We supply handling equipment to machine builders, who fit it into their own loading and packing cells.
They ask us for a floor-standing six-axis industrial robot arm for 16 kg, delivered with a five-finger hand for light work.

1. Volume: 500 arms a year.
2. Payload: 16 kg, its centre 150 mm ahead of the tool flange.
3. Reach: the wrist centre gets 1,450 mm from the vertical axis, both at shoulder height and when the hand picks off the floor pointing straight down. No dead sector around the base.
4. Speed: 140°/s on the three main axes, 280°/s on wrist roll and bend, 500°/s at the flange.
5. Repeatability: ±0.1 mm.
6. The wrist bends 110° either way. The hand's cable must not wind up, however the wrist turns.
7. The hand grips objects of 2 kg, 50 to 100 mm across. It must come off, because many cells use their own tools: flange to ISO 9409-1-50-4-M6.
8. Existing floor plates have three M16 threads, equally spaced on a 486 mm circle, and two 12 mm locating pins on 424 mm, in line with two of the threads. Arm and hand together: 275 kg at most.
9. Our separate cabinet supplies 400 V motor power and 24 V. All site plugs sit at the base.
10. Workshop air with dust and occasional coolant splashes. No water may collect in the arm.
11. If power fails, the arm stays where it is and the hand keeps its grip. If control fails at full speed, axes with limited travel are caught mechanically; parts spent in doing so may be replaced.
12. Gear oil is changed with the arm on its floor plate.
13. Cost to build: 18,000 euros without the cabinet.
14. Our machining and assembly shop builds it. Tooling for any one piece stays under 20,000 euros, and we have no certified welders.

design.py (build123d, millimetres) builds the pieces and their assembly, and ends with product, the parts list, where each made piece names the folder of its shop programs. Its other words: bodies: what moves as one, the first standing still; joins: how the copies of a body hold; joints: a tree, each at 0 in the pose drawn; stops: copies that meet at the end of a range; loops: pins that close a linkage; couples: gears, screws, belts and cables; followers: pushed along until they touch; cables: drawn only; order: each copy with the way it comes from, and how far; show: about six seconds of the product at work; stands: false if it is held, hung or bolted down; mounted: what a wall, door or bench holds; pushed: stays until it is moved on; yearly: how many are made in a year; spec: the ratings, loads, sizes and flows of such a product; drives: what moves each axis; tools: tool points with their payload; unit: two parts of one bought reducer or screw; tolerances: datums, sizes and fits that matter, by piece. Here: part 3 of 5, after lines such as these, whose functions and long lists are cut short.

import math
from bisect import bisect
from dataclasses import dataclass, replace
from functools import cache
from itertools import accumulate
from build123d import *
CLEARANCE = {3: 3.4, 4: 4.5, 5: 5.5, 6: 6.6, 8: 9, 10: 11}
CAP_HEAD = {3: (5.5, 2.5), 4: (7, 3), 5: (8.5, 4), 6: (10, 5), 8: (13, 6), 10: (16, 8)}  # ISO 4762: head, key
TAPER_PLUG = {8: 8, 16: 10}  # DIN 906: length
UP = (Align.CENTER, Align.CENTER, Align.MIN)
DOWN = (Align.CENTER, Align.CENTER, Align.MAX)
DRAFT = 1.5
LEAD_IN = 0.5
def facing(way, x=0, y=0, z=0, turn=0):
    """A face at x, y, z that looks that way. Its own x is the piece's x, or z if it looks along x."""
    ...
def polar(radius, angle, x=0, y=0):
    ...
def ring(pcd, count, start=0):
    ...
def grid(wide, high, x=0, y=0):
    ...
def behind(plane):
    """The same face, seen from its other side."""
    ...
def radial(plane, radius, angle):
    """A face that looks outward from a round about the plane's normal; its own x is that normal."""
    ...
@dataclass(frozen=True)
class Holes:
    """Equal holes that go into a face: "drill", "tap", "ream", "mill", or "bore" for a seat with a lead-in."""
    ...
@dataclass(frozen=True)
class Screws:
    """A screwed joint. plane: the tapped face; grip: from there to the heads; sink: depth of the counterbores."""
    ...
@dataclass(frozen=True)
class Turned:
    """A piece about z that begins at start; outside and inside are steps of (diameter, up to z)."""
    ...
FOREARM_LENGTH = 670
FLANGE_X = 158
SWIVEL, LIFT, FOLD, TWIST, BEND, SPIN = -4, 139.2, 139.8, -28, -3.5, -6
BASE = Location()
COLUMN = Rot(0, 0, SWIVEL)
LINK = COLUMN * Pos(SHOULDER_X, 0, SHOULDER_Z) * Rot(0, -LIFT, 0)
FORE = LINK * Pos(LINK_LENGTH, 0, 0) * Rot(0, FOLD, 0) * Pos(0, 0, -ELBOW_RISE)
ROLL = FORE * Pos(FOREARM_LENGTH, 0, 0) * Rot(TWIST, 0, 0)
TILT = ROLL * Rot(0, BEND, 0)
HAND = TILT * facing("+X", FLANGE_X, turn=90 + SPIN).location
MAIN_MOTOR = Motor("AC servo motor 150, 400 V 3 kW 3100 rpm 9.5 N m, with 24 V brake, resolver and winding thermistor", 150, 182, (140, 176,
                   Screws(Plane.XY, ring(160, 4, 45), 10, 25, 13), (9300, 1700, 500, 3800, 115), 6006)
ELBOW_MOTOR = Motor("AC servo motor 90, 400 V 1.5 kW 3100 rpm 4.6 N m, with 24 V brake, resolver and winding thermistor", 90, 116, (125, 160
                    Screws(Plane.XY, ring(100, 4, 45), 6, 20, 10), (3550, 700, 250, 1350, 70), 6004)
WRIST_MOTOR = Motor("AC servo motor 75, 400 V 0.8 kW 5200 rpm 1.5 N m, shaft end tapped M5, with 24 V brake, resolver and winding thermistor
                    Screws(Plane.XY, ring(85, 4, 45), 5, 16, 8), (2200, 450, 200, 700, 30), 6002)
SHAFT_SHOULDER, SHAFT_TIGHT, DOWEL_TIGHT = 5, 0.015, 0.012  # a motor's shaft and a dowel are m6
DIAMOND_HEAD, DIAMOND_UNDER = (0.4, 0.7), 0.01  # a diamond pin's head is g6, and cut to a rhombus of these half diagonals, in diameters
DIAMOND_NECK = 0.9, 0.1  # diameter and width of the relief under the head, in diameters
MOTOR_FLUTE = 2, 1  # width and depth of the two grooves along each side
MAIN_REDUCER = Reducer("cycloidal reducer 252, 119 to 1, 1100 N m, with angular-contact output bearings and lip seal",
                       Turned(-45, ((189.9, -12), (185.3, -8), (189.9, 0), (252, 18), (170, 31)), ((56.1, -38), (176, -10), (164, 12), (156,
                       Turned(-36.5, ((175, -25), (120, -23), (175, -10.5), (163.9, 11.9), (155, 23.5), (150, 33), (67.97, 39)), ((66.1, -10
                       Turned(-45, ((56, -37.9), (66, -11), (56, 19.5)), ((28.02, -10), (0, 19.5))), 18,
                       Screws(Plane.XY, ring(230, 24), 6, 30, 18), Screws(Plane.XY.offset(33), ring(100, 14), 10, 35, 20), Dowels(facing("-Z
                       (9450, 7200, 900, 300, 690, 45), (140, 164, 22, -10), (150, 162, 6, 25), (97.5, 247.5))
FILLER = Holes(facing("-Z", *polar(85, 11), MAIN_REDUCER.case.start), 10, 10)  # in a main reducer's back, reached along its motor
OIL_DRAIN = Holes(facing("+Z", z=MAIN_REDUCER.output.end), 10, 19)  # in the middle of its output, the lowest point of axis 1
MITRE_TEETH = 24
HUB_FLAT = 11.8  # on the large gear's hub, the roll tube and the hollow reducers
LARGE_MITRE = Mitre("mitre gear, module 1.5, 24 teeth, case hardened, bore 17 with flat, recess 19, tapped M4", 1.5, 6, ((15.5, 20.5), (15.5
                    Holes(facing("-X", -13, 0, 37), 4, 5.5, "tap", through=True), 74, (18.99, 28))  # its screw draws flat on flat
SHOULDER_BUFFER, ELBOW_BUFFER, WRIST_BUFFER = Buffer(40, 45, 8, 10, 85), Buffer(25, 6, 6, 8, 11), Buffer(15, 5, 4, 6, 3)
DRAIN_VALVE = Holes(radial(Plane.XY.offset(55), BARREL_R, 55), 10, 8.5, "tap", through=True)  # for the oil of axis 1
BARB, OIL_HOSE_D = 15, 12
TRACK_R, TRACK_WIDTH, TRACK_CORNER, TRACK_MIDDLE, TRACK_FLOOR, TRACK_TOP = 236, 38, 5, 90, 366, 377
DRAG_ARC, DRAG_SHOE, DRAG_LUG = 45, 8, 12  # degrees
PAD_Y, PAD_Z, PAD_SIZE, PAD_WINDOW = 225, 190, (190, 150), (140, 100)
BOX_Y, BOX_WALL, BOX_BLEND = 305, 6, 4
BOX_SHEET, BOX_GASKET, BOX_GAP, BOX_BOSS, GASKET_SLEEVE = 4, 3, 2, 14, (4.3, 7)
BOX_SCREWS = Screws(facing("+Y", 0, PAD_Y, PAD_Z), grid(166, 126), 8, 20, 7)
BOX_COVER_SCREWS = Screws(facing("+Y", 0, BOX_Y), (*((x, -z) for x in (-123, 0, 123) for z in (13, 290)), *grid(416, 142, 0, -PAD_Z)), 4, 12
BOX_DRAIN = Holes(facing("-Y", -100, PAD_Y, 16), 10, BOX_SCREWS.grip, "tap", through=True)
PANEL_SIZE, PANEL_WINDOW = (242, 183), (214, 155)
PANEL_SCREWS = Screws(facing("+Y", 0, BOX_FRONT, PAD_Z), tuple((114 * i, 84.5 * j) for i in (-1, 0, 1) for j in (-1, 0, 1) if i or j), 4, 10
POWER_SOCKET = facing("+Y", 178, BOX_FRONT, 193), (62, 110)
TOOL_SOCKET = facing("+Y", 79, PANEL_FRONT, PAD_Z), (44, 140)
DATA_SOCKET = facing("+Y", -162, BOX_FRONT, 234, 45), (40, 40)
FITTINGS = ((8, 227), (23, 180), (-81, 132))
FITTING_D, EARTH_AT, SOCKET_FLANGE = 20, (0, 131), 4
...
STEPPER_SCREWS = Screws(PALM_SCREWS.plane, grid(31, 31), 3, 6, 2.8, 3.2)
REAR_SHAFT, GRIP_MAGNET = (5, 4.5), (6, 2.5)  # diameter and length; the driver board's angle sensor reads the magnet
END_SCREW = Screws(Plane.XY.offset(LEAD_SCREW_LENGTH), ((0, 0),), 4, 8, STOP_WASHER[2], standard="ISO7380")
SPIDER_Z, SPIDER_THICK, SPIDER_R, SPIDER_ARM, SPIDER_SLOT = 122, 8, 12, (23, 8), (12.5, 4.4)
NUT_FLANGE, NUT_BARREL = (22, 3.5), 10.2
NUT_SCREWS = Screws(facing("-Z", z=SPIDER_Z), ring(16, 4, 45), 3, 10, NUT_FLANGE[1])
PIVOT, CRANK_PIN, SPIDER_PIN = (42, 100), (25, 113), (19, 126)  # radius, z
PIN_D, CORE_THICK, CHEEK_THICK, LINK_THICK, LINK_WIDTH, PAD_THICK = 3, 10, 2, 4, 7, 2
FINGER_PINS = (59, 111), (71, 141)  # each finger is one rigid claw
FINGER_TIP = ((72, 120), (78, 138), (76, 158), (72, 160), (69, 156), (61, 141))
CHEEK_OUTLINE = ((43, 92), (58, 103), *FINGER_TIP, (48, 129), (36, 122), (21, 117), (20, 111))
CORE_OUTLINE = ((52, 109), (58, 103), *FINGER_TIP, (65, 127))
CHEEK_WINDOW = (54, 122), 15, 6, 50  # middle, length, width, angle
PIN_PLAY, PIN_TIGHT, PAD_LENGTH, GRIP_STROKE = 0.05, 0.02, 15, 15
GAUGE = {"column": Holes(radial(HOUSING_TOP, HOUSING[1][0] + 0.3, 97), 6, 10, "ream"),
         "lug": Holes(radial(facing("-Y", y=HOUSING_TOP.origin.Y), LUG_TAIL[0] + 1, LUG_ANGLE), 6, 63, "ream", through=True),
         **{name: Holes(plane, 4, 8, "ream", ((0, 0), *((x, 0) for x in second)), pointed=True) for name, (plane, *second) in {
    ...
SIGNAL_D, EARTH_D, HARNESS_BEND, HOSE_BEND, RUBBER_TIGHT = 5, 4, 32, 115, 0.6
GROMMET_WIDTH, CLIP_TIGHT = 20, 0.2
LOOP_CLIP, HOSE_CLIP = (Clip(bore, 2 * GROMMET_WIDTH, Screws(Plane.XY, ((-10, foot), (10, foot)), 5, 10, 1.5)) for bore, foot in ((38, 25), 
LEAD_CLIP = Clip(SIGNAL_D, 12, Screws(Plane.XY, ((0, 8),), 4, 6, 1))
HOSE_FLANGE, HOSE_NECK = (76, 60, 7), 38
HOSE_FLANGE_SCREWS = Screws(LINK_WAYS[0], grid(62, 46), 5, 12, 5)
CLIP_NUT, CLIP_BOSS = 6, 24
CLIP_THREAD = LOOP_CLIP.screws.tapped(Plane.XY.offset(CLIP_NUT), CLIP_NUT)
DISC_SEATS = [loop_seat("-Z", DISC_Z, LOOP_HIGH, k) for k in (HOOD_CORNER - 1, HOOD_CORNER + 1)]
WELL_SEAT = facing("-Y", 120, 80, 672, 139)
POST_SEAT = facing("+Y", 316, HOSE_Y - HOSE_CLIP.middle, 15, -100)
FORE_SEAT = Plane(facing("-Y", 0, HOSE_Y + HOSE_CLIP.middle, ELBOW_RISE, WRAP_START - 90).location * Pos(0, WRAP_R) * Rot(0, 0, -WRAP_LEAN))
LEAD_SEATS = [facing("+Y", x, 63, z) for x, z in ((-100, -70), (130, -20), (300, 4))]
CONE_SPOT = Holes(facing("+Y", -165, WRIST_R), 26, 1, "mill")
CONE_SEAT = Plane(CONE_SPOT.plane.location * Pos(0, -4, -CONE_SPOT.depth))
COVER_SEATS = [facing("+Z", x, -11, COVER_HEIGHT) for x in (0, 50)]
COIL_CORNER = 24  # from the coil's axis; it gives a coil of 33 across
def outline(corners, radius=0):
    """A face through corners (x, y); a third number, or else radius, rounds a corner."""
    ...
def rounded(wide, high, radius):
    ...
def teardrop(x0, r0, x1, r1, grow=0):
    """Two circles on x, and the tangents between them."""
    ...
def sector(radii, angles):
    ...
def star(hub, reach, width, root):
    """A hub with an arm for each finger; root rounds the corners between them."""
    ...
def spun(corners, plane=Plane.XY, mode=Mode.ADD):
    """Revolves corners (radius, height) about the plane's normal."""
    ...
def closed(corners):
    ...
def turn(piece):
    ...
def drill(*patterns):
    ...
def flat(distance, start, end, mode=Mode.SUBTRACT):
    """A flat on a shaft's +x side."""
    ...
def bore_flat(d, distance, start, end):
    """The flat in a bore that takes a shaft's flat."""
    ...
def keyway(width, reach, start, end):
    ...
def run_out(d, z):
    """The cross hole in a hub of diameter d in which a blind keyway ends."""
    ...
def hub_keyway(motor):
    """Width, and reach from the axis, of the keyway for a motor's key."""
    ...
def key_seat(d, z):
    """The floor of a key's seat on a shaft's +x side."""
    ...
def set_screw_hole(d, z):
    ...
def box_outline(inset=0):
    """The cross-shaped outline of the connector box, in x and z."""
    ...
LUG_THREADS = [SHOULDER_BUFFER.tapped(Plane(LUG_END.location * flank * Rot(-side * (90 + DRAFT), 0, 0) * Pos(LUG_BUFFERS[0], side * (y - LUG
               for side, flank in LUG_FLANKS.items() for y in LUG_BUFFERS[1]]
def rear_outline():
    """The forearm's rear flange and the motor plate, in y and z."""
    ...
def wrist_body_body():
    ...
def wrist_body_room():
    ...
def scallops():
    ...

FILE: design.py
def make_wrist_body():
    with BuildPart() as wrist:
        add(wrist_body_body())
        add([wrist_body_room(), scallops()], mode=Mode.SUBTRACT)
        drill(WRIST_SPIGOT, WRIST_SCREWS.clear(), WRIST_DOWEL.free(), *HUB_SEATS, *TRUNNION_SEATS, CASE_SCREWS_5.tapped())
        drill(QUILL_LAND, *(port.raised(1) for port in BELL_PORTS), CONE_SPOT, LEAD_CLIP.screws.tapped(CONE_SEAT), GAUGE["wrist body"])
    return wrist.part


@cache
def tilt_housing_body():
    plan = outline(((-CHEEK_R - 10, CHEEK_OUT), (BRIDGE_OUT, CHEEK_OUT, 78), (BRIDGE_OUT, CASE_Y + 5), (BRIDGE_IN, CASE_Y + 5), (BRIDGE_IN, CHEEK_IN, 45), (-CHEEK_R - 10, CHEEK_IN)))
    (x0, z0), (x1, z1) = BRIDGE_RELIEF
    with BuildPart() as tilt:
        extrude(plan, CHEEK_R + 2, taper=DRAFT)
        with BuildSketch(Plane.XZ):
            with BuildLine():
                CenterArc((0, 0), CHEEK_R, 85, 95)
                Polyline(polar(CHEEK_R, 85), polar(130, -5, *polar(CHEEK_R, 85)), (135, 0), (-CHEEK_R, 0))
            make_face()
        extrude(amount=120, both=True, mode=Mode.INTERSECT)
        outer = [e for e in tilt.edges() if (p := e @ 0.5).Z > 1 and p.Y < CASE_Y and (p.Y < CHEEK_IN - 3 or p.X > BRIDGE_OUT - 5) and abs((e % 0.5).Z) < 0.95]
        fillet(outer, CHEEK_EDGE)
        relief = outline(((x0 - 30, z0), (x0, z0), (x1, z1), (x1 + 15, z1 + 12), (x0 - 30, z1 + 12)))
        loft([facing("-Y", -60, CHEEK_IN - 2, 34) * relief, facing("-Y", 0, -42) * relief, facing("-Y", 0, CASE_Y + 10) * relief], ruled=True, mode=Mode.SUBTRACT)
        hub = facing("+Y", 0, CHEEK_IN - 3).location * Solid.make_cone(51, 46, 10)
        add(hub & Solid.extrude(Plane.YZ.offset(-60) * outline(((CHEEK_IN - 4, 0), (CHEEK_IN + 5.5, 0), (CHEEK_IN + 4, 55), (CHEEK_IN - 4, 55))), (120, 0, 0)))
        mirror(about=Plane.XY)
        spun(closed(((NOSE_R - 8, x1 - 6), (NOSE_R, x1 + 2), (NOSE_R, SEAT_6.origin.X))), facing("+X"))
        spun(closed(((NOSE_BOSS_R - 8, -26), (NOSE_BOSS_R, -18), (NOSE_BOSS_R, CASE_Y + 5))), facing("+Y", NOSE_SHAFT_X))
        split(bisect_by=BEND_SCREWS.plane, keep=Keep.BOTTOM)
    return tilt.part

TILT_JIG_HOLES = *BRIDGE_THREADS, *BRIDGE_PORTS, STAY_PIN, GAUGE["nose"], GAUGE["cheek"]


def make_tilt_housing():
    with BuildPart() as tilt:
        add(tilt_housing_body())
        drill(*NOSE_SEATS, *NOSE_SHAFT_SEATS, *CHEEK_SEATS, CASE_SCREWS_6.tapped(), TRUNNION_SCREWS.tapped(), BRIDGE_SCREWS.tapped(), BRIDGE_DOWELS.tight(), *TILT_JIG_HOLES)
    return tilt.part


def cushion(circles, height, reach):
    """A low dome on a teardrop."""
    turns = [math.radians(a) for a in (0, 15, 30, 45, 60, 75, 88)]
    return Solid.make_loft([(Pos(0, 0, height * math.sin(t)) * teardrop(*circles, reach * (math.cos(t) - 1) - math.sin(t))).outer_wire() for t in turns])


@cache
def belt_cover_body():
    with BuildPart() as cover:
        add(cushion(CASE_OUTLINE, COVER_HEIGHT, COVER_ROUND))
        add(cushion(CASE_POCKET, COVER_HEIGHT - COVER_WALL, COVER_ROUND - 10), mode=Mode.SUBTRACT)
    return cover.part


COVER_HOLES = COVER_SCREWS.clear(Plane.XY.offset(-GASKET)), COVER_PLUG, *(LEAD_CLIP.screws.tapped(seat, COVER_WALL + 1) for seat in COVER_SEATS)


def make_belt_cover():
    with BuildPart() as cover:
        add(belt_cover_body())
        drill(*COVER_HOLES)
    return cover.part


# ---------------------------------------------------------------- plates, cut and milled

def make_box_gasket():
    with BuildPart() as gasket:
        with BuildSketch():
            add(box_outline())
            add(box_outline(BOX_WALL), mode=Mode.SUBTRACT)
            with Locations(*BOX_COVER_HOLES.spots):
                Circle(BOX_BOSS / 2)
                Circle(GASKET_SLEEVE[1] / 2, mode=Mode.SUBTRACT)
        extrude(amount=BOX_GASKET)
    return gasket.part


def socket_screws(socket):
    plane, (wide, high) = socket
    return Screws(plane, grid(wide - 9, high - 9), 4, 8, SOCKET_FLANGE)


def flat_spots(screws):
    """Where the screws of the connector box lie on its sheets, which are drawn in x and z."""
    return tuple((p.X, p.Z) for p in map(screws.plane.from_local_coords, screws.spots))


def sheet_threads(*joints):
    return Holes(Plane.XY.offset(BOX_SHEET), 4, BOX_SHEET, "tap", sum(map(flat_spots, joints), ()), True)


def socket_window(socket):
    plane, (wide, high) = socket
    with Locations((plane.origin.X, plane.origin.Z)):
        RectangleRounded(wide - 20, high - 20, 3, rotation=45 * (wide == high), mode=Mode.SUBTRACT)


BOX_COVER_HOLES = Holes(Plane.XY.offset(BOX_SHEET), CLEARANCE[4], BOX_SHEET, spots=flat_spots(BOX_COVER_SCREWS), through=True)
STANDOFF_HOLES = replace(BOX_COVER_HOLES, d=4.2, spots=flat_spots(BOARD_SCREWS))
STUD_HOLES = replace(BOX_COVER_HOLES, d=EARTH_STUD[0], spots=tuple((stud.origin.X, stud.origin.Z) for stud in EARTH_STUDS))
BOX_COVER_THREADS = sheet_threads(PANEL_SCREWS, socket_screws(POWER_SOCKET), socket_screws(DATA_SOCKET))
PANEL_THREADS = sheet_threads(socket_screws(TOOL_SOCKET)), Holes(Plane.XY.offset(BOX_SHEET), 6, BOX_SHEET, "tap", (EARTH_AT,), True)


def make_box_cover():
    with BuildPart() as cover:
        with BuildSketch():
            add(box_outline())
            with Locations((0, PAD_Z)):
                RectangleRounded(*PANEL_WINDOW, 10, mode=Mode.SUBTRACT)
            socket_window(POWER_SOCKET)
            socket_window(DATA_SOCKET)
        extrude(amount=BOX_SHEET)
        drill(BOX_COVER_HOLES, STANDOFF_HOLES, BOX_COVER_THREADS)
    return cover.part


def make_panel_gasket():
    with BuildPart() as gasket:
        with BuildSketch():
            RectangleRounded(*PANEL_SIZE, 2)
            RectangleRounded(*PANEL_WINDOW, 10, mode=Mode.SUBTRACT)
            with Locations(*PANEL_SCREWS.spots):
                Circle(GASKET_SLEEVE[1] / 2, mode=Mode.SUBTRACT)
        extrude(amount=BOX_GASKET)
    return gasket.part


def make_connector_plate():
    with BuildPart() as plate:
        with BuildSketch():
            with Locations((0, PAD_Z)):
                RectangleRounded(*PANEL_SIZE, 2)
            with Locations(*FITTINGS):
                Circle(FITTING_D / 2 + 0.2, mode=Mode.SUBTRACT)
            socket_window(TOOL_SOCKET)
        extrude(amount=BOX_SHEET)
        drill(replace(BOX_COVER_HOLES, spots=flat_spots(PANEL_SCREWS)), STUD_HOLES, *PANEL_THREADS)
    return plate.part


def make_clamp_plate():
    with BuildPart() as plate:
        extrude(rounded(*CLAMP_PLATE[:2], 6), CLAMP_PLATE[2])
        drill(CLAMP_SCREWS.clear(Plane.XY))
    return plate.part


BUFFER_THREADS = [ELBOW_BUFFER.tapped(Plane((*polar(BUFFER_R, a), STOP_THICK / 2), (0, 0, 1), polar(1, a + way))) for a, way in ((0, -90), (STOP_ANGLE, 90))]


def make_stop_bracket():
    with BuildPart() as bracket:
        extrude(outline(STOP_OUTLINE, 3), STOP_THICK)
        drill(STOP_SCREWS.clear(Plane.XY), STOP_DOWEL.free(Plane.XY), *BUFFER_THREADS)
    return bracket.part


def slide_middle(motor):
    """A belted motor's face, half way along its slots."""
    return Plane(motor.location * Pos(math.copysign(SLIDE_IN - SLIDE_OUT, -motor.origin.Z) / 2, 0))


def slide_slot(d):
    half, r = (SLIDE_IN + SLIDE_OUT) / 2, (d + SLIDE_PLAY) / 2
    return teardrop(-half, r, half, r)


def nut_pocket():
    r = (MOTOR_NUT[1] + SLIDE_PLAY) / 2
    return teardrop(r - NUT_POCKET / 2, r, NUT_POCKET / 2 - r, r)


PLATE_THICK = FORE_REAR - PLATE_BACK
SLIDES = slide_middle(MOTOR_4), slide_middle(MOTOR_5)
PLATE_SEAT = Holes(behind(MOTOR_6), WRIST_MOTOR.spigot, PLATE_THICK, "bore", through=True)
MOTOR_PLATE_HOLES = WRIST_MOTOR.screws.tapped(PLATE_SEAT.plane), PLATE_SCREWS.clear()


def make_motor_plate():
    with BuildPart() as plate:
        extrude(Plane.YZ.offset(PLATE_BACK) * rear_outline(), PLATE_THICK)
        with Locations((PLATE_STEP, 0, PLATE_STEP_Z)):
            Box(20, 130, 100, align=(Align.MAX, Align.CENTER, Align.MAX), mode=Mode.SUBTRACT)
        for face in SLIDES:
            extrude(face * slide_slot(WRIST_MOTOR.spigot), PLATE_THICK, mode=Mode.SUBTRACT)
            for spot in WRIST_MOTOR.screws.spots:
                extrude(face * Pos(*spot) * slide_slot(MOTOR_NUT[0]), SLIDE_WEB, mode=Mode.SUBTRACT)
                extrude(face * Pos(*spot, SLIDE_WEB) * nut_pocket(), PLATE_THICK, mode=Mode.SUBTRACT)
        drill(PLATE_SEAT, *MOTOR_PLATE_HOLES, PLATE_DOWELS.free(through=PLATE_THICK), ACCESS_WAY, ACCESS_THREAD)
    return plate.part


BELT_CASE_HOLES = (BEND_SCREWS.clear(), BRIDGE_SCREWS.clear(), COVER_SCREWS.tapped(), IDLER_SCREW.tapped(IDLER_SEAT, CASE_FLOOR),
                   Holes(BRIDGE_DOWELS.plane.offset(CASE_FLOOR), BRIDGE_DOWELS.d, CASE_FLOOR, "ream", BRIDGE_DOWELS.spots, True))


def make_belt_case():
    with BuildPart() as case:
        extrude(BEND_SCREWS.plane * teardrop(*CASE_OUTLINE), CASE_TOP - CASE_Y)
        with Locations(BEND_SCREWS.plane):
            Cylinder(CASE_PILOT[0] / 2, CASE_PILOT[1], align=DOWN)
        extrude(COVER_SCREWS.plane * teardrop(*CASE_POCKET), CASE_Y + CASE_FLOOR - CASE_TOP, mode=Mode.SUBTRACT)
        drill(*BELT_CASE_HOLES, *CASE_SEATS, BEND_DOWEL.tight(), GAUGE["belt case"])
    return case.part


def make_cover_gasket():
    with BuildPart() as gasket:
        extrude(teardrop(*CASE_OUTLINE), GASKET)
        extrude(teardrop(*CASE_POCKET), GASKET, mode=Mode.SUBTRACT)
        drill(COVER_SCREWS.clear(Plane.XY, GASKET))
    return gasket.part


def make_resolver_board():
    with BuildPart() as board:
        Box(*BOARD_SIZE, BOARD_THICK, align=UP)
        drill(replace(BOARD_SCREWS.clear(Plane.XY), d=3.2))
    return board.part


def make_driver_board():
    with BuildPart() as board:
        Cylinder(DRIVER_D / 2, BOARD_THICK, align=UP)
        split(bisect_by=Plane.YZ.offset(DRIVER_FLAT))
        drill(replace(DRIVER_SCREWS.clear(Plane.XY, BOARD_THICK), d=3.2))
    return board.part


# ---------------------------------------------------------------- turned pieces

POINTER_LINE = ((2.3, -POINTER_STUD), (3, 0.7 - POINTER_STUD), (3, -2), (2.2, -2), (2.2, 0), (POINTER_D / 2, 0), (POINTER_D / 2, 8), (POINTER_TIP / 2, POINTER_HEIGHT))


def make_zero_pointer():
    with BuildPart() as pointer:
        spun(closed(POINTER_LINE))
    return pointer.part


def make_hub_cap():
    with BuildPart() as cap:
        turn(HUB_CAP)
    return cap.part


def make_elbow_shaft():
    with BuildPart() as shaft:
        turn(ELBOW_SHAFT)
        flat(*ELBOW_SHAFT_FLAT)
        keyway(*hub_keyway(ELBOW_MOTOR), *ELBOW_KEYWAY)
    return shaft.part


def along(plane):
    """A face across the forearm, for a piece that is drawn along z."""
    return Plane.XY.offset(plane.origin.X)


COLLAR_HOLES = COLLAR_SCREWS.clear(along(COLLAR_SCREWS.plane)), CASE_SCREWS_4.tapped(along(SEAT_4))
ROLL_FLANGE_HOLES = ROLL_SCREWS.clear(along(ROLL_SCREWS.plane)), WRIST_SCREWS.tapped(along(WRIST_SCREWS.plane)), WRIST_DOWEL.tight(along(WRIST_SCREWS.plane))
ROLL_FLANGE_JIG_HOLES = ROLL_DOWEL.tight(behind(along(ROLL_SCREWS.plane))), GAUGE["roll flange"]
TRUNNION_HOLES = TRUNNION_SCREWS.clear(Plane.XY.offset(-TRUNNION_SCREWS.plane.origin.Y))
TOOL_FLANGE_HOLES = FLANGE_SCREWS.clear(), TOOL_SCREWS.tapped(through=-TOOL_FLANGE.start), Holes(Plane.XY, 6, DOWEL_SUNK, "ream", TOOL_DOWEL)
TOOL_FLANGE_JIG_HOLES = FLANGE_DOWEL.tight(), GAUGE["tool flange"]
ADAPTER_HOLES = TOOL_SCREWS.clear(), Holes(facing("-Z"), 6.03, DOWEL_LENGTH - DOWEL_SUNK, "ream", TOOL_DOWEL), HAND_SCREWS.tapped(), SPACER_DOWEL.tight()
SPACER_HOLES = HAND_SCREWS.clear(thick=HAND_SPACER.end - ADAPTER.end), HAND_DOWELS.tight()
WRIST_PULLEY_THREAD = set_screw_hole(WRIST_PULLEY.outside[-1][0], WRIST_PULLEY_SCREW)


def make_collar():
    with BuildPart() as collar:
        turn(COLLAR)
        drill(*COLLAR_HOLES, GAUGE["collar"])
    return collar.part


def make_roll_tube():
    with BuildPart() as tube:
        turn(ROLL_TUBE)
        flat(*ROLL_TUBE_FLAT)
        extrude(key_seat(*ROLL_KEY), 2, mode=Mode.SUBTRACT)
    return tube.part


def make_bend_tube():
    with BuildPart() as tube:
        turn(BEND_TUBE)
        flat(*BEND_TUBE_FLAT)
    return tube.part


def make_rear_bend_tube():
    with BuildPart() as tube:
        turn(REAR_BEND_TUBE)
        extrude(key_seat(*BEND_KEY), 2, mode=Mode.SUBTRACT)
    return tube.part


def flatted_shaft(piece, flats):
    with BuildPart() as shaft:
        turn(piece)
        for sizes in flats:
            flat(*sizes)
    return shaft.part


def make_flange_shaft():
    return flatted_shaft(FLANGE_SHAFT, [FLANGE_SHAFT_FLAT])


def make_cross_shaft():
    return flatted_shaft(CROSS_SHAFT, CROSS_SHAFT_FLATS)


def make_nose_shaft():
    return flatted_shaft(NOSE_SHAFT, NOSE_SHAFT_FLATS)


def make_idler_eccentric():
    with BuildPart() as eccentric:
        turn(IDLER_ECCENTRIC)
        with PolarLocations(0, 2):
            flat(IDLER_FLATS / 2, IDLER_ECCENTRIC.end - IDLER_HEAD, IDLER_ECCENTRIC.end)
        drill(IDLER_SCREW.clear())
    return eccentric.part


def grooves(d, teeth, face=PULLEY_FACE):
    radius, depth = GROOVE
    with BuildSketch() as sketch:
        with PolarLocations(d / 2, teeth):
            SlotOverall(2 * depth, 2 * radius)
    extrude(sketch.sketch, face, mode=Mode.SUBTRACT)


def pulley_run_out(piece):
    return run_out(piece.outside[0][0], piece.start + PULLEY_KEYWAY - 1.5)


def make_motor_pulley(piece):
    with BuildPart() as pulley:
        turn(piece)
        grooves(ARM_PULLEY_D, ARM_TEETH, piece.end)
        keyway(*hub_keyway(WRIST_MOTOR), piece.start, piece.start + PULLEY_KEYWAY)
        drill(pulley_run_out(piece), PULLEY_SCREW.clear(Plane.XY.offset(piece.start + PULLEY_SEAT), PULLEY_WEB))
    return pulley.part


def make_bend_pulley():
    with BuildPart() as pulley:
        turn(BEND_PULLEY)
        grooves(ARM_PULLEY_D, ARM_TEETH)
        keyway(KEY_WIDTH, BEND_KEY[0] / 2 + KEY_WAY, 0, BEND_PULLEY.end)
        drill(BEND_PULLEY_THREAD)
    return pulley.part


ROLL_PULLEY_HOLES = ROLL_PULLEY_THREAD, run_out(ROLL_PULLEY.outside[2][0], ROLL_KEYWAY[0] + 1.5)


def make_roll_pulley():
    with BuildPart() as pulley:
        turn(ROLL_PULLEY)
        grooves(ARM_PULLEY_D, ARM_TEETH)
        keyway(KEY_WIDTH, ROLL_KEY[0] / 2 + KEY_WAY, *ROLL_KEYWAY)
        drill(*ROLL_PULLEY_HOLES)
    return pulley.part


def make_wrist_pulley():
    with BuildPart() as pulley:
        turn(WRIST_PULLEY)
        grooves(WRIST_PULLEY_D, WRIST_TEETH)
        drill(WRIST_PULLEY_THREAD)
    return pulley.part


def make_pulley_rim():
    with BuildPart() as rim:
        turn(PULLEY_RIM)
    return rim.part


def rotor_slot():
    with BuildSketch(Plane.XY.offset(ROLL_RELIEF[1])) as sketch:
        with Locations((0, -ROLL_ROTOR_PIN[0])):
            SlotOverall(*ROTOR_SLOT[:2], 90)
    return sketch.sketch.face()


def make_roll_flange():
    with BuildPart() as flange:
        turn(ROLL_FLANGE)
        extrude(rotor_slot(), ROTOR_SLOT[2], mode=Mode.SUBTRACT)
        drill(*ROLL_FLANGE_HOLES, *ROLL_FLANGE_JIG_HOLES)
    return flange.part


def make_quill():
    with BuildPart() as quill:
        turn(QUILL)
    return quill.part


def make_trunnion():
    with BuildPart() as trunnion:
        turn(TRUNNION)
        drill(TRUNNION_HOLES)
    return trunnion.part


def make_tool_flange():
    with BuildPart() as flange:
        turn(TOOL_FLANGE)
        drill(*TOOL_FLANGE_HOLES, *TOOL_FLANGE_JIG_HOLES)
    return flange.part


# ---------------------------------------------------------------- hand

def make_adapter():
    with BuildPart() as adapter:
        turn(ADAPTER)
        drill(*ADAPTER_HOLES, LEAD_WAY)
    return adapter.part


def make_hand_spacer():
    with BuildPart() as spacer:
        turn(HAND_SPACER)
        drill(*SPACER_HOLES, SPACER_DOWEL.free())
    return spacer.part


MOTOR_FLOOR = HAND_BASE.inside[0][1] - HAND_BASE.start
MAGNET_WAY = Holes(Plane.XY.offset(HAND_BASE.inside[0][1]), GRIP_MAGNET[0] + 2, MOTOR_FLOOR, through=True)
HAND_BASE_HOLES = HAND_SCREWS.clear(Plane.XY.offset(HAND_BASE.start), HAND_FLOOR), PALM_SCREWS.tapped(), PALM_DOWELS.tight(), MAGNET_WAY
HAND_BASE_JIG_HOLES = DRIVER_SCREWS.tapped(through=MOTOR_FLOOR), HAND_DOWELS.free()


def make_hand_base():
    with BuildPart() as base:
        turn(HAND_BASE)
        with BuildSketch(Plane.XY.offset(HAND_BASE.start + HAND_FLOOR)):
            Circle(50)
            with PolarLocations(30, FINGERS):
                Rectangle(50, POST_WIDTH, mode=Mode.SUBTRACT)
        extrude(amount=40, mode=Mode.SUBTRACT)
        drill(*HAND_BASE_HOLES, HAND_WAY, *HAND_BASE_JIG_HOLES)
    return base.part


def finger_plane(angle, r=0, z=0):
    """A finger's middle plane, with x outward and y along the hand."""
    return Plane(Rot(0, 0, angle) * Plane.XZ.location * Pos(r, z))


PIVOT_HOLES = [Holes(finger_plane(a, *PIVOT).offset(POST_WIDTH / 2), PIN_D - PIN_TIGHT, POST_WIDTH, "ream", through=True) for a in FINGER_ANGLES]
SPIDER_HOLES = [Holes(finger_plane(a, *SPIDER_PIN).offset(SPIDER_ARM[1] / 2), PIN_D - PIN_TIGHT, SPIDER_ARM[1], "ream", through=True) for a in FINGER_ANGLES]
PALM_HOLES = PALM_SCREWS.clear(), STEPPER_SCREWS.clear(), Holes(Plane.XY.offset(PALM_TOP), STEPPER_PILOT + 0.1, PALM_SCREWS.grip, "bore", through=True)
NUT_HOLES = NUT_SCREWS.tapped(Plane.XY.offset(SPIDER_Z + SPIDER_THICK), SPIDER_THICK), Holes(Plane.XY.offset(SPIDER_Z + SPIDER_THICK), NUT_BARREL + 0.2, SPIDER_THICK, through=True)


def palm_outline():
    return star(PALM_R, LUG_R[1], POST_WIDTH, 3.5)


def spider_outline():
    return star(SPIDER_R, *SPIDER_ARM, 2.2)


def make_palm():
    with BuildPart() as palm:
        extrude(PALM_SCREWS.plane * palm_outline(), LUG_TOP - HAND_BASE.end)
        with Locations((0, 0, PALM_TOP)):
            Cylinder(LUG_R[0], LUG_TOP - PALM_TOP, align=UP, mode=Mode.SUBTRACT)
        drill(*PALM_HOLES, *PIVOT_HOLES, PALM_DOWELS.free())
    return palm.part


def make_spider():
    root, width = SPIDER_SLOT
    with BuildPart() as spider:
        with BuildSketch(Plane.XY.offset(SPIDER_Z)):
            add(spider_outline())
            with PolarLocations(root + 10, FINGERS):
                SlotOverall(20, width, mode=Mode.SUBTRACT)
        extrude(amount=SPIDER_THICK)
        drill(*NUT_HOLES, *SPIDER_HOLES)
    return spider.part


def pin_holes(thick, spots, play=-PIN_TIGHT):
    return Holes(Plane.XY.offset(thick), PIN_D + play, thick, "ream", spots, True)


CHEEK_HOLES = pin_holes(CHEEK_THICK, (*FINGER_PINS, CRANK_PIN)), pin_holes(CHEEK_THICK, (PIVOT,), PIN_PLAY)
CORE_HOLES = pin_holes(CORE_THICK, FINGER_PINS)
FINGER_LINK_HOLES = pin_holes(LINK_THICK, (CRANK_PIN, SPIDER_PIN), PIN_PLAY)


def make_finger_cheek():
    middle, length, width, angle = CHEEK_WINDOW
    with BuildPart() as cheek:
        with BuildSketch():
            add(outline(CHEEK_OUTLINE, 2))
            with Locations(middle):
                SlotOverall(length, width, angle, mode=Mode.SUBTRACT)
        extrude(amount=CHEEK_THICK)
        drill(*CHEEK_HOLES)
    return cheek.part


def make_finger_core():
    with BuildPart() as core:
        extrude(outline(CORE_OUTLINE, 2), CORE_THICK)
        drill(CORE_HOLES)
    return core.part


def make_finger_link():
    with BuildPart() as link:
        with BuildSketch():
            SlotCenterPoint((Vector(CRANK_PIN) + Vector(SPIDER_PIN)) / 2, SPIDER_PIN, LINK_WIDTH)
        extrude(amount=LINK_THICK)
        drill(FINGER_LINK_HOLES)
    return link.part


def make_finger_pad():
    with BuildPart() as pad:
        extrude(rounded(PAD_LENGTH, CORE_THICK, 2), PAD_THICK)
    return pad.part


# ---------------------------------------------------------------- bought units

def motor_length(motor, start, end, side=0, seam=0):
    """A length of a motor's housing: square and fluted, with a channel along each corner for the screws."""
    side, (wide, deep) = side or motor.side, MOTOR_FLUTE
    with BuildPart() as length:
        with BuildSketch(Plane.XY.offset(-end)):
            Rectangle(side, side)
            reach = motor.screws.size + 1
            with PolarLocations(math.hypot(*motor.screws.spots[0]) + 20 * math.sqrt(2), 4, 45, rotate=False):
                RectangleRounded(40 + 2 * reach, 40 + 2 * reach, reach, mode=Mode.SUBTRACT)
            with PolarLocations(side / 2, 4), GridLocations(0, side / 2, 1, 2):
                Rectangle(2 * deep, wide, mode=Mode.SUBTRACT)
        extrude(amount=end - start)
        if seam:
            chamfer([e for k in (0, -1) for e in length.faces().sort_by(Axis.Z)[k].edges()], seam)
    return length.part


def rotor_line(motor, gap=0):
    """Tail, resolver rotor, neck, brake disc, rear journal, magnets and front journal."""
    d, (stator, brake, resolver, *_), r = BEARINGS[motor.bearing][0], motor.seams, motor.side / 4
    steps = [(radius + gap, to) for radius, to in (
        (d / 4, resolver - 5), (r / 2, brake + 5), (d / 2, brake - 10 + gap), (1.3 * r, stator + 14 - gap), (d / 2, stator - 16 + gap), (r, 16 - gap), (d / 2, -4))]
    starts = (resolver + 4 + gap, *(z for _, z in steps))
    return [corner for (radius, to), start in zip(steps, starts) for corner in ((radius, -start), (radius, -to))]


def motor_bearings(motor):
    """Where the rotor's two bearings stand."""
    return [Pos(0, 0, z) for z in (-15, 15 - motor.seams[0] - BEARINGS[motor.bearing][2])]


def make_motor_bearing(motor):
    bore, d, width = BEARINGS[motor.bearing]
    return make_sleeve(bore + 0.06, d, width)


def ring_seat(bore, d, width, z):
    spun(((bore / 2, z), (d / 2, z), (d / 2, z + width), (bore / 2, z + width)), mode=Mode.SUBTRACT)

def make_motor_stator(motor):
    with BuildPart() as stator:
        add(motor_length(motor, motor.screws.grip, motor.seams[0]))
        with BuildSketch():
            Rectangle(motor.side, motor.side)
            Circle(motor.corner / 2, mode=Mode.INTERSECT)
        extrude(amount=-motor.screws.grip)
        spun(closed(((motor.spigot / 2 - 0.02, 0), (motor.spigot / 2 - 0.02, 2.5), (motor.spigot / 2 - 0.5, 3))))
        spun(closed(rotor_line(motor, 0.5)), mode=Mode.SUBTRACT)
        for place in motor_bearings(motor):
            ring_seat(*BEARINGS[motor.bearing], place.position.Z)
        drill(motor.screws.clear(facing("-Z")))
        with Locations(motor_socket(motor)):  # keyed socket for power, brake and resolver
            Box(26, 30, 8, align=UP)
            with Locations((0, 0, 2)):
                Box(20, 24, 6, align=UP, mode=Mode.SUBTRACT)
    return stator.part


def motor_socket(motor):
    return facing("-Y", 0, -motor.side / 2, -motor.socket)


def make_motor_brake(motor):
    with BuildPart() as brake:
        add(motor_length(motor, *motor.seams[:2], seam=0.6))
        spun(closed(rotor_line(motor, 0.5)), mode=Mode.SUBTRACT)
    return brake.part


def make_motor_resolver(motor):
    (d, height, plug, proud), end = motor.cap, motor.seams[-1]
    with BuildPart() as resolver:
        add(motor_length(motor, *motor.seams[1:3]))
        add([motor_length(motor, *ends, motor.tail, 0.6) for ends in zip(motor.seams[2:], motor.seams[3:])])
        spun(closed(((0.42 * motor.tail, -end), (d / 2, -end - height / 3), (d / 2, -end - height, height / 4))))
        spun(closed(((plug / 2, -end), (plug / 2, -end - height - proud))))
        ring_seat(plug, plug + 1.5, 0.6, -end - height)
        spun(closed(rotor_line(motor, 0.5)), mode=Mode.SUBTRACT)
    return resolver.part


def make_motor_rotor(motor):
    (d, length), (width, height, start, end), line = motor.shaft, motor.key, rotor_line(motor)
    r, journal, collar = (d + SHAFT_TIGHT) / 2, line[-1][0], SHAFT_SHOULDER - 1.5
    with BuildPart() as rotor:
        spun(closed((*line, (journal, collar), (journal + 2, collar), (journal + 2, SHAFT_SHOULDER), (r, SHAFT_SHOULDER), (r, length - LEAD_IN), (r - LEAD_IN, length))))
        extrude(facing("+X", d / 2 + height, 0, (start + end) / 2) * rounded(end - start, width, width / 2 - 0.1), -height - 1)
        drill(*[PULLEY_SCREW.tapped()] * (motor is WRIST_MOTOR))
    return rotor.part


def oil_ports(reducer):
    r = max(d for d, _ in reducer.case.outside) / 2
    return [radial(Plane.XY.offset(reducer.flange / 2), r - 1, a) for a in reducer.ports]


def make_reducer_case(reducer):
    with BuildPart() as case:
        turn(reducer.case)
        ring_seat(*reducer.seal)
        screws = reducer.case_screws
        if reducer.pad:
            radii, angles, height = reducer.pad
            extrude(Pos(0, 0, reducer.flange) * sector(radii, angles), height)
            screws = replace(screws, sink=screws.sink + height)
        drill(screws.clear(), *[FILLER] * (reducer is MAIN_REDUCER))
        for port in oil_ports(reducer):
            drill(Holes(port.offset(1), 10, 11, sink=(15, 1)), Holes(port, 6, 48))
    return case.part


def make_reducer_output(reducer):
    with BuildPart() as output:
        turn(reducer.output)
        bore, d, width, z = reducer.bearing
        ring_seat(bore, d, width + 0.8, z - 0.4)
        drill(reducer.output_screws.tapped(), reducer.dowel.free(), *[OIL_DRAIN] * (reducer is MAIN_REDUCER))
    return output.part


def make_main_reducer_input():
    shaft = MAIN_REDUCER.shaft
    with BuildPart() as eccentric:
        turn(shaft)
        keyway(*hub_keyway(MAIN_MOTOR), shaft.start, shaft.inside[0][1])
    return eccentric.part


def make_hollow_input(reducer, distance):
    with BuildPart() as shaft:
        turn(reducer.shaft)
        bore_flat(reducer.shaft.inside[0][0], distance + 0.02, reducer.shaft.start + 1, reducer.shaft.inside[0][1] - 1)
    return shaft.part


def make_mitre(gear):
    m, pitch = gear.module, gear.module * MITRE_TEETH / 2
    cone = pitch * math.sqrt(2)
    toe, base = 1 - gear.face / cone, cone * math.cos(math.radians(20))
    involute = lambda r: math.tan(a := math.acos(min(base / r, 1))) - a
    half = lambda h: (cone + h) * ((math.pi / 4 - 0.05) * m / cone + involute(cone) - involute(cone + h))
    spot = lambda h, side, k: Vector(pitch + h / math.sqrt(2), side * half(h), pitch - h / math.sqrt(2)) * k

    def tooth_end(k):
        left, right = (Edge.make_three_point_arc(*(spot(h * m, side, k) for h in (-1.4, 0, 0.95))) for side in (-1, 1))
        return Wire([left, Edge.make_line(left @ 1, right @ 1), right, Edge.make_line(right @ 0, left @ 0)])

    heel = spot(-1.25 * m, 0, 1)
    with BuildPart() as mitre:
        spun(closed(((heel.X * toe - 0.6, heel.Z * toe + 0.3), (heel.X * toe - 0.1, heel.Z * toe - 0.1), (heel.X + 0.1, heel.Z + 0.1), *gear.hub)))
        with PolarLocations(0, MITRE_TEETH):
            add(Solid.make_loft([tooth_end(toe), tooth_end(1)], True))
        Cylinder(gear.bore / 2, 100, mode=Mode.SUBTRACT)
        bore_flat(gear.bore, gear.flat + 0.02, heel.Z + 1, gear.hub[-1][1] - 1)
        if gear is LARGE_MITRE:
            flat(HUB_FLAT, gear.hub[1][1], gear.hub[-1][1])
            Cylinder(gear.seat[0] / 2, gear.seat[1], align=UP, mode=Mode.SUBTRACT)
        drill(gear.screw)
    return mitre.part


def belt_line(span, r, idler, grow=0):
    """A belt's pitch line, or a line outside it by grow: clockwise, from behind the first pulley."""
    arc = lambda radius, angles, *middle: Edge.make_three_point_arc(*(polar(radius, a, *middle) for a in angles))
    dip, pressed = 0, []
    if idler:
        reach = BEARINGS[IDLER_BEARING][1] / 2 + BELT_BACK
        dip = math.degrees(math.asin((r + reach) / math.hypot(*idler)) - math.atan2(idler[1], idler[0]))
        pressed = [arc(reach - grow, (270 - dip, 270, 270 + dip), *idler)]
    arcs = [arc(r + grow, (180, 135, 90 - dip)), *pressed, arc(r + grow, (90 + dip, 0, -90), span), arc(r + grow, (270, 225, 180))]
    return [edge for a, b in zip(arcs, arcs[1:]) for edge in (a, Edge.make_line(a @ 1, b @ 0))] + arcs[-1:]


def make_belt(span, teeth, idler=None):
    """An endless belt on two equal pulleys, at the origin and at span along x; an idler may press on its back."""
    r, (radius, height) = teeth * BELT_PITCH / (2 * math.pi), BELT_TOOTH
    line = Wire(belt_line(span, r, idler))
    count = round(line.length / BELT_PITCH)
    places = [Plane(line @ (k / count), line % (k / count)).location * Pos(0, radius / 2 - height / 2 - BELT_LAND) for k in range(count)]
    with BuildPart() as belt:
        with BuildSketch():
            add(-Face(Wire(belt_line(span, r, idler, BELT_BACK))))
            add(-Face(Wire(belt_line(span, r, idler, -BELT_LAND))), mode=Mode.SUBTRACT)
            with Locations(*places):
                SlotOverall(height + radius, 2 * radius, 90)
        extrude(amount=BELT_WIDTH)
    return belt.part


def make_coupling():
    """A bellows between two slit hubs, each drawn shut by its own screw."""
    with BuildPart() as coupling:
        turn(COUPLING)
        keyway(*hub_keyway(WRIST_MOTOR), COUPLING.start, COUPLING.inside[0][1])
        for z in COUPLING_SCREWS:
            with Locations((-COUPLING_SCREW_R, 0, z)):
                Box(2 * COUPLING_SCREW_R, 1, 10, mode=Mode.SUBTRACT)
            head = facing("+Y", -COUPLING_SCREW_R, 4, z)
            spun(closed(((3.8, 0), (3.8, 12))), head, Mode.SUBTRACT)
            add(head.location * make_screw("ISO4762", 4, 12))
    return coupling.part


def make_stepper():
    with BuildPart() as stepper:
        Box(STEPPER_SIDE, STEPPER_SIDE, STEPPER_LENGTH, align=DOWN)
        chamfer(stepper.edges().filter_by(Axis.Z), 4.5)
        Cylinder(STEPPER_PILOT / 2, 2, align=UP)
        spun(closed(((11.3, 5.7 - STEPPER_LENGTH), (11.3, -5.7), (LEAD_SCREW_D / 2 + 0.05, -5.7), (LEAD_SCREW_D / 2 + 0.05, 2))), mode=Mode.SUBTRACT)
        drill(STEPPER_SCREWS.tapped(Plane.XY), Holes(facing("-Z", z=-STEPPER_LENGTH), REAR_SHAFT[0] + 0.1, 6))
    return stepper.part


def make_lead_screw():
    with BuildPart() as screw:
        turn(Turned(-STEPPER_LENGTH - REAR_SHAFT[1], ((REAR_SHAFT[0], 6 - STEPPER_LENGTH), (22, -6), (LEAD_SCREW_D, LEAD_SCREW_LENGTH))))
        drill(END_SCREW.tapped())
    return screw.part


def make_lead_nut():
    with BuildPart() as nut:
        turn(Turned(-SPIDER_THICK, ((NUT_BARREL, 0), NUT_FLANGE), ((LEAD_SCREW_D + 0.1, NUT_FLANGE[1]),), 0.3))
        drill(NUT_SCREWS.clear(Plane.XY))
    return nut.part


def make_connector(socket, height):
    """A rectangular industrial connector: bulkhead housing, latched hood with sloping ends, and cable gland."""
    _, (wide, high) = socket
    gland, half, slope = min(wide / 4, 14), high / 2 - 10, (high - 20) / 4
    with BuildPart() as connector:
        extrude(Pos(0, 0, 22) * rounded(wide - 7, 2 * half, 4), height - 22, taper=2)
        roof = outline(((-half - 1, 0), (half + 1, 0), (half + 1, height - slope), (half - slope, height), (slope - half, height), (-half - 1, height - slope)))
        extrude(Plane.YZ * roof, wide, both=True, mode=Mode.INTERSECT)
        extrude(rounded(wide, high, 4), SOCKET_FLANGE)
        extrude(rounded(wide - 2, high - 18, 3), 22)
        outlet = Plane((0, half - slope / 2, height - slope / 2 - 4), (1, 0, 0), (0, 0.8, 0.6))
        spun(closed(((gland, -4), (gland, gland), (gland - 3, 1.5 * gland), (gland / 2, 1.5 * gland), (gland / 2, gland))), outlet)
        extrude(rounded(wide - 22, high - 26, 2), 12, mode=Mode.SUBTRACT)
        drill(socket_screws(socket).clear(Plane.XY))
    return connector.part


def make_fitting():
    with BuildPart() as fitting:
        turn(Turned(-12, ((FITTING_D, 0), (22, 18)), ((0, 6), (9, 18)), nose=3))
        add(make_nut(FITTING_D, 27, 6))
    return fitting.part


def make_breather():
    with BuildPart() as breather:
        turn(Turned(-BOX_DRAIN.depth, ((BOX_DRAIN.d, 7),), ((6, 5), (0, 7))))
        add(make_nut(BOX_DRAIN.d, 14, 4))
    return breather.part


def make_lock_nut():
    with BuildPart() as nut:
        add(make_nut(6, 10, 5.2))
        spun(((3, 5.2), (4.7, 5.2), (4, 7), (3, 7)))
    return nut.part


def make_nut(d, across, height):
    with BuildPart() as nut:
        with BuildSketch():
            RegularPolygon(across / 2, 6, major_radius=False)
            Circle(d / 2, mode=Mode.SUBTRACT)
        extrude(amount=height)
    return nut.part


def make_earth_tag():
    with BuildPart() as tag:
        with BuildSketch():
            Circle(10)
            Rectangle(8, 28, align=(Align.CENTER, Align.MAX))
            Circle(3.2, mode=Mode.SUBTRACT)
        extrude(amount=EARTH_SCREW.grip)
    return tag.part


def make_sleeve(bore, d, width, edge=0):
    with BuildPart() as sleeve:
        turn(Turned(0, ((d, width),), ((bore, width),), edge))
    return sleeve.part


def make_bearing(bore, d, width):
    """Inner and outer ring."""
    race = bore + 0.32 * (d - bore)
    return make_sleeve(bore, race, width), make_sleeve(race + 0.06, d, width, 0.3)


def make_lip_seal(d, outside, width):
    r, room = d / 2, (outside - d) / 2
    rim = (0.93, 0), (1, 0.1), (1, 0.9), (0.93, 1), (0.72, 1), (0.72, 0.28), (0.36, 0.28), (0.36, 0.95), (0.27, 0.95), (0, 0.72), (0.25, 0.28), (0.25, 0)
    with BuildPart() as seal:
        spun([(r + a * room, b * width) for a, b in rim])
    return seal.part


def make_o_ring(bore, cord):
    with BuildPart() as seal:
        Torus((bore + cord) / 2, cord / 2)
    return seal.part


def make_circlip():
    with BuildPart() as clip:
        with BuildSketch():
            with Locations((0, 0.5)):
                Circle(10)
            with Locations((-3.4, -9.4), (3.4, -9.4)):
                Circle(1.9)
                Circle(0.85, mode=Mode.SUBTRACT)
            Circle(8.1, mode=Mode.SUBTRACT)
            Rectangle(3.3, 15, align=(Align.CENTER, Align.MAX), mode=Mode.SUBTRACT)
        extrude(amount=1)
    return clip.part


def make_key():
    with BuildPart() as key:
        with BuildSketch():
            SlotOverall(KEY_LENGTH, KEY_WIDTH)
        extrude(amount=KEY_HEIGHT)
    return key.part


def make_pin(d, length):
    with BuildPart() as pin:
        turn(Turned(0, ((d, length),), (), d / 10))
    return pin.part


def make_diamond_pin(d, length):
    """The upper half bears on two lands, along y."""
    across, along_lands = (share * d for share in DIAMOND_HEAD)
    shoulder, neck = Plane.XY.offset(length / 2), [share * d for share in DIAMOND_NECK]
    with BuildPart() as pin:
        add(make_pin(d + DOWEL_TIGHT, length))
        for core, high in (neck, (d - DIAMOND_UNDER, length / 2)):
            with BuildSketch(shoulder):
                Circle(d)
                Circle(core / 2, mode=Mode.SUBTRACT)
            extrude(amount=high, mode=Mode.SUBTRACT)
        with BuildSketch(shoulder):
            Circle(d)
            Polygon((across, 0), (0, along_lands), (-across, 0), (0, -along_lands), mode=Mode.SUBTRACT)
        extrude(amount=length / 2, mode=Mode.SUBTRACT)
    return pin.part


def make_roll_ring(piece, socket, arm):
    """Stator or rotor of the slip ring of axis 4; an arm, from z to z, carries its socket."""
    x, y, z = socket
    with BuildPart() as half:
        turn(piece)
        extrude(Pos(0, y, arm[0]) * teardrop(62, 5, x, 5), arm[1] - arm[0], (0, 0, 1))
        mouth = facing("+Z" if z > 0 else "-Z", *socket)
        spun(closed(((2.6, -3), (2.6, 0), (4.5, 0), (4.5, -abs(z - sum(arm) / 2)))), mouth)
        if piece is ROLL_ROTOR:
            radius, size = ROLL_ROTOR_PIN
            add(Pos(radius, 0, piece.end - 1) * make_pin(size, size + 1))
    return half.part


def make_hand_rotor():
    with BuildPart() as rotor:
        turn(HAND_ROTOR)
    return rotor.part


def make_hand_stator():
    reach = STAY_PIN.plane.origin.Y
    with BuildPart() as stator:
        turn(HAND_STATOR)
        extrude(Pos(0, 0, HAND_STATOR.start + 1) * outline(((39, -6), (reach + 6, -6, 5), (reach + 6, 6, 5), (39, 6))), 3)
        spun(closed(((7.5, -7), (7.5, 0))), HAND_SOCKET.plane)
        drill(HAND_SOCKET, Holes(facing("+Z", reach, 0, 2), STAY_PIN.d + 0.1, 5))
    return stator.part


def make_window_plug():
    with BuildPart() as plug:
        turn(WINDOW_PLUG)
    return plug.part


def make_hand_plug():
    length, height = PLUG_ARM
    with BuildPart() as plug:
        turn(HAND_PLUG)
        spun(closed(((4.5, 0), (4.5, length - 8), (3.5, length))), facing("-X", z=height))
    return plug.part


def make_drain_nipple():
    with BuildPart() as nipple:
        turn(Turned(-8, ((OIL_DRAIN.d, 0), (8, BARB + 5)), ((5, BARB + 5),)))
        add(make_nut(8, 14, 5))
    return nipple.part


def make_drain_valve():
    with BuildPart() as valve:
        turn(Turned(-8 - BARB, ((8, -8), (DRAIN_VALVE.d, 6), (14, 20)), ((5, 6), (0, 20))))
        add(make_nut(DRAIN_VALVE.d, 17, 6))
    return valve.part


def make_cable_seal(d, lanes, hand, earth):
    """Split rubber with a hole for each cable of a bundle."""
    with BuildPart() as seal:
        turn(Turned(-GROMMET_WIDTH / 2, ((d + RUBBER_TIGHT, GROMMET_WIDTH / 2),)))
        for size, (across, up) in [(SIGNAL_D, hand), (EARTH_D, earth), *(hole for size, power, signal in lanes for hole in ((size, power), (SIGNAL_D, signal)))]:
            with Locations((across, -up)):
                Hole(size / 2 - 0.1)
    return seal.part


def make_edge_strip():
    (wide, high, corner), (back, lip) = LINK_WAY, EDGE_STRIP
    grown = lambda by: rounded(wide + 2 * by, high + 2 * by, corner + by)
    with BuildPart() as strip:
        extrude(grown(0), -LINK_WALL)
        for z in (0, -LINK_WALL - back):
            extrude(Pos(0, 0, z) * grown(lip), back)
        extrude(grown(-back), 2 * LINK_WALL, both=True, mode=Mode.SUBTRACT)
    return strip.part


def make_clip(clip, nut=False):
    thick, (_, foot) = clip.screws.grip, clip.screws.spots[0]
    with BuildPart() as clamp:
        with BuildSketch(Plane.YZ):
            Rectangle(foot + clip.screws.size + 1, thick, align=Align.MIN)
            with Locations((0, clip.middle)):
                Circle(clip.middle - 0.1)
                Circle((clip.bore - CLIP_TIGHT) / 2, mode=Mode.SUBTRACT)
        extrude(amount=clip.width / 2, both=True)
        if nut:
            with Locations(*clip.screws.spots):
                Cylinder(5, CLIP_NUT, align=UP)
        drill(CLIP_THREAD if nut else clip.screws.clear())
    return clamp.part


def make_hose_flange():
    with BuildPart() as holder:
        extrude(rounded(*HOSE_FLANGE), HOSE_FLANGE_SCREWS.grip)
        turn(Turned(0, ((HOSE_NECK, HOSE_CLIP.width),)))
        drill(Holes(Plane.XY.offset(HOSE_CLIP.width), HOSE_CLIP.bore - CLIP_TIGHT, HOSE_CLIP.width, "bore"), HOSE_FLANGE_SCREWS.clear(Plane.XY))
    return holder.part


def make_buffer(sizes):
    with BuildPart() as buffer:
        turn(Turned(-sizes.stud, ((sizes.size, 0), (sizes.d, sizes.height))))
    return buffer.part


def hexagon_socket(key, top, depth):
    extrude(Pos(0, 0, top) * outline(ring(key / math.cos(math.pi / 6), 6)), -depth, mode=Mode.SUBTRACT)


@cache
def make_screw(standard, size, length):
    r, tip = size / 2, min(0.12 * size, 0.6)
    head, key = CAP_HEAD[size]
    with BuildPart() as screw:
        spun(closed(((r - tip, -length), (r, tip - length), (r, 0))))
        if standard == "ISO4762":
            spun(closed(((head / 2, 0), (head / 2, 0.9 * size), (0.45 * head, size))))
            hexagon_socket(key, size, 0.55 * size)
        elif standard == "ISO7380":
            spun(closed(((0.95 * size, 0), (0.95 * size, 0.08 * size), (0.86 * size, 0.22 * size), (0.39 * size, 0.55 * size))))
            hexagon_socket(0.6 * size, 0.55 * size, 0.35 * size)
        else:
            hexagon_socket(r, 0, r)
    return screw.part


def make_plug():
    with BuildPart() as plug:
        turn(Turned(-8, ((10, 0), (14, 3))))
        hexagon_socket(5, 3, 5)
    return plug.part


def make_taper_plug(d):
    with BuildPart() as plug:
        turn(Turned(-TAPER_PLUG[d], ((d, 0),)))
        hexagon_socket(d / 2, 0, TAPER_PLUG[d] / 2)
    return plug.part


# ---------------------------------------------------------------- places

HALF_TOOTH = 180 / MITRE_TEETH
MAIN_MOTORS = [COLUMN * m.location for m in (MOTOR_1, MOTOR_2)]
MAIN_SEATS = [COLUMN * s.location for s in (SEAT_1, SEAT_2)]
ELBOW_DRIVE = FORE * MOTOR_3.location
WRIST_MOTORS = [FORE * m.location for m in (MOTOR_4, MOTOR_5, MOTOR_6)]
WRIST_SEATS = [FORE * SEAT_4.location, ROLL * SEAT_5.location]
ROLL_LINE = FORE * facing("+X").location
BEND_LINE = ROLL_LINE * Rot(0, 0, 180)
FLANGE_LINE = ROLL_LINE * Rot(0, 0, TWIST - BEND - HALF_TOOTH)
APEX = Pos(0, 0, FOREARM_LENGTH) * Rot(180, 0, 0)
BEND_INPUT = ROLL * facing("+Y", turn=HALF_TOOTH - TWIST).location
CROSS_LINE, NOSE_LINE = (TILT * facing("+Y", x).location for x in (0, NOSE_SHAFT_X))
FLANGE_INPUT = TILT * facing("+X", turn=HALF_TOOTH).location
TRUNNION_LINE = TILT * facing("-Y").location
LARGE_MITRES, SMALL_MITRES = (BEND_LINE * APEX, BEND_INPUT), (FLANGE_LINE * APEX, TRUNNION_LINE, NOSE_LINE, FLANGE_INPUT * Pos(0, 0, NOSE_SHAFT_X))
COVER_PLACE = CROSS_LINE * Pos(0, 0, CASE_TOP + GASKET)
IDLER_PLACE = TILT * IDLER_SEAT.location
IDLER_WHEEL = IDLER_PLACE * Pos(0, 0, IDLER_ECCENTRIC.outside[0][1])
DISC_CLAMPS = [COLUMN * seat.location for seat in DISC_SEATS]
HOSE_CLAMPS = COLUMN * WELL_SEAT.location, LINK * POST_SEAT.location, FORE * FORE_SEAT.location
WAY_IN, WAY_OUT = (LINK * way.location for way in LINK_WAYS)
LEAD_CLIPS = [*(FORE * seat.location for seat in LEAD_SEATS), ROLL * CONE_SEAT.location, *(COVER_PLACE * seat.location for seat in COVER_SEATS)]
ELBOW_BUFFERS = [FORE * SEAT_3.location * hole.plane.location for hole in BUFFER_THREADS]
SHOULDER_BUFFERS = [LINK * hole.plane.location for hole in LUG_THREADS]
WRIST_BUFFERS = [TILT * hole.plane.location for hole in BRIDGE_THREADS]
EARTH_TAGS = EARTH_SCREW.plane.location, BASE_EARTH.plane.offset(BOX_SCREWS.grip).location, LINK * LINK_EARTH.plane.location, *(stud.location for stud in EARTH_STUDS)
WRIST_PLUGS = [*(ROLL * port.plane.location for port in BELL_PORTS), *(TILT * port.plane.location for port in BRIDGE_PORTS)]
ROLL_RING = FORE * facing("+X", COLLAR.end, turn=-90).location
HAND_RING = TILT * facing("+X", FLANGE_X, turn=-90).location
SOCKET_PLACE = HAND_RING * HAND_SOCKET.plane.location
GRIP_MOTOR = HAND * Pos(0, 0, HAND_BASE.end)
BELT_ROTORS = WRIST_MOTORS[0], WRIST_MOTORS[1] * Rot(0, 0, 180 / ARM_TEETH)
MOTOR_PULLEYS = [rotor * Pos(0, 0, SHAFT_SHOULDER - pulley.start) for rotor, pulley in zip(BELT_ROTORS, (LONG_MOTOR_PULLEY, MOTOR_PULLEY))]
HUB_SCREWS = [ROLL_LINE * facing("-X", -d / 2 - HUB_SCREW, 0, x + hole.plane.origin.Z).location
              for (d, _), x, hole in ((ROLL_KEY, ROLL_BELT_X, ROLL_PULLEY_THREAD), (BEND_KEY, BEND_BELT_X, BEND_PULLEY_THREAD))]
DRAG_PLACE = Rot(0, 0, TRACK_MIDDLE) * Pos(0, 0, TRACK_FLOOR)
DRAG_SHOES = [DRAG_PLACE * Rot(0, 0, side * (DRAG_ARC + DRAG_SHOE) / 2) for side in (-1, 1)]
WRIST_PULLEYS = [line * Pos(0, 0, WRIST_BELT_Y) for line in (CROSS_LINE, NOSE_LINE)]
FINGER_PLANES = [HAND * finger_plane(a).location for a in FINGER_ANGLES]
FINGER_WIDTH = CORE_THICK + 2 * CHEEK_THICK
PAD_WAY = Vector(FINGER_TIP[-2]) - Vector(FINGER_TIP[-1])
PAD_PLACE = Plane(Vector(FINGER_TIP[-1]) + PAD_WAY / 2, PAD_WAY, (-PAD_WAY.Y, PAD_WAY.X, 0)).location


def at(z):
    return Pos(0, 0, z)


def on_flat(distance, z):
    """A set screw whose tip bears on a flat."""
    return facing("+X", distance + SET_SCREW, 0, z).location


def gear_screws(gear, *frames):
    size = gear.screw.d
    return copies(make_screw("ISO4026", size, size), *(frame * gear.screw.plane.offset(-0.5).location for frame in frames))


def dowelled(dowels, frame):
    return copies(make_pin(dowels.d + DOWEL_TIGHT, dowels.length), *dowels.places(frame))


def clocked(dowel, frame):
    """A diamond pin beside a pilot; its lands stand square to the radius."""
    (x, y), = dowel.spots
    return dowel.places(frame)[0] * Rot(0, 0, math.degrees(math.atan2(y, x))) * make_diamond_pin(dowel.d, dowel.length)


def screwed(screws, *frames):
    return [place * make_screw(screws.standard, screws.size, screws.length) for frame in frames for place in screws.places(frame)]


def copies(piece, *places):
    return [place * piece for place in places]


def output_bearings(reducer, side, *seats):
    *sizes, z = reducer.bearing
    return copies(make_bearing(*sizes)[side], *(seat * at(z) for seat in seats))


def output_seals(reducer, *seats):
    bore, d, width, z = reducer.seal
    return copies(make_lip_seal(bore, d, width), *(seat * at(z + width) * Rot(180, 0, 0) for seat in seats))


def rotor_bearings(motor, *frames):
    return copies(make_motor_bearing(motor), *(frame * place for frame in frames for place in motor_bearings(motor)))


# ---------------------------------------------------------------- ways of the cables

FRAMES = {"base": BASE, "column": COLUMN, "link arm": LINK, "forearm": FORE, "wrist": ROLL, "fork": TILT, "hand": HAND}


def on(body, *spots, bend=HARNESS_BEND, frame=None):
    """Corners that a link carries, each with the radius that rounds it."""
    return [(body, ((frame or FRAMES[body]) * Pos(*spot)).position, bend) for spot in spots]


def held(body, clip, place, *along, bend=HARNESS_BEND):
    """Corners on a clamp's axis, so far along it."""
    return on(body, *((x, 0, clip.middle) for x in along), bend=bend, frame=place)


def coil(body, start, end, y, z, turns):
    return on(body, *((start + (end - start) * k / (4 * turns), *polar(COIL_CORNER, 180 + 90 * k, y, z)) for k in range(4 * turns + 1)))


def lane(corners, across, up):
    """One cable's corners, at its place in the bundle."""
    ways = [(b[1] - a[1]).normalized() for a, b in zip(corners, corners[1:])]
    shift, out = Vector(across, 0, up), []
    for (body, spot, bend), before, after in zip(corners[1:], ways, ways[1:]):
        middle = before + after
        out.append((body, spot + shift - before * (shift.dot(middle) / before.dot(middle)), bend))
        shift -= middle * (2 * shift.dot(middle) / middle.dot(middle))
    return out


def cable(d, finish, corners):
    """A cable through corners, each rounded as widely as its legs allow; at a corner of no link it passes from one link to the next."""
    corners = [corners[0], *(b for a, b, c in zip(corners, corners[1:], corners[2:]) if (b[1] - a[1]).get_angle(c[1] - b[1]) > 1), corners[-1]]
    legs = [b[1] - a[1] for a, b in zip(corners, corners[1:])]
    ways = [leg.normalized() for leg in legs]
    turns = [0, *(math.tan(math.radians(a.get_angle(b)) / 2) for a, b in zip(ways, ways[1:])), 0]
    room = [(leg.length - 2) / max(s + t, 0.01) for leg, s, t in zip(legs, turns, turns[1:])]
    through = [(*corners[0][:2], ways[0])]
    for k, ((body, spot, bend), before, after) in enumerate(zip(corners[1:], ways, ways[1:])):
        leg = turns[k + 1] * min(bend, *room[k:k + 2])
        arc = Edge.make_tangent_arc(spot - before * leg, before, spot + after * leg)
        bodies = [body] * (math.ceil(before.get_angle(after) / 31) + 1) if body else [corners[k][0], corners[k + 2][0]]
        through += [(name, arc @ (t := i / (len(bodies) - 1)), arc % t) for i, name in enumerate(bodies)]
    return {"d": d, "finish": finish, "through": [[body, list(spot), list(way)] for body, spot, way in (*through, (*corners[-1][:2], ways[-1]))]}


def harness(d, finish, place, head, run, tail):
    """From its plug in the connector box, along the bundle, and on to its own end."""
    return cable(d, finish, [*head[:1], *lane([*run[1::-1], *head[::-1]], *place)[::-1], *lane([*run, tail[0]], *place), *tail])
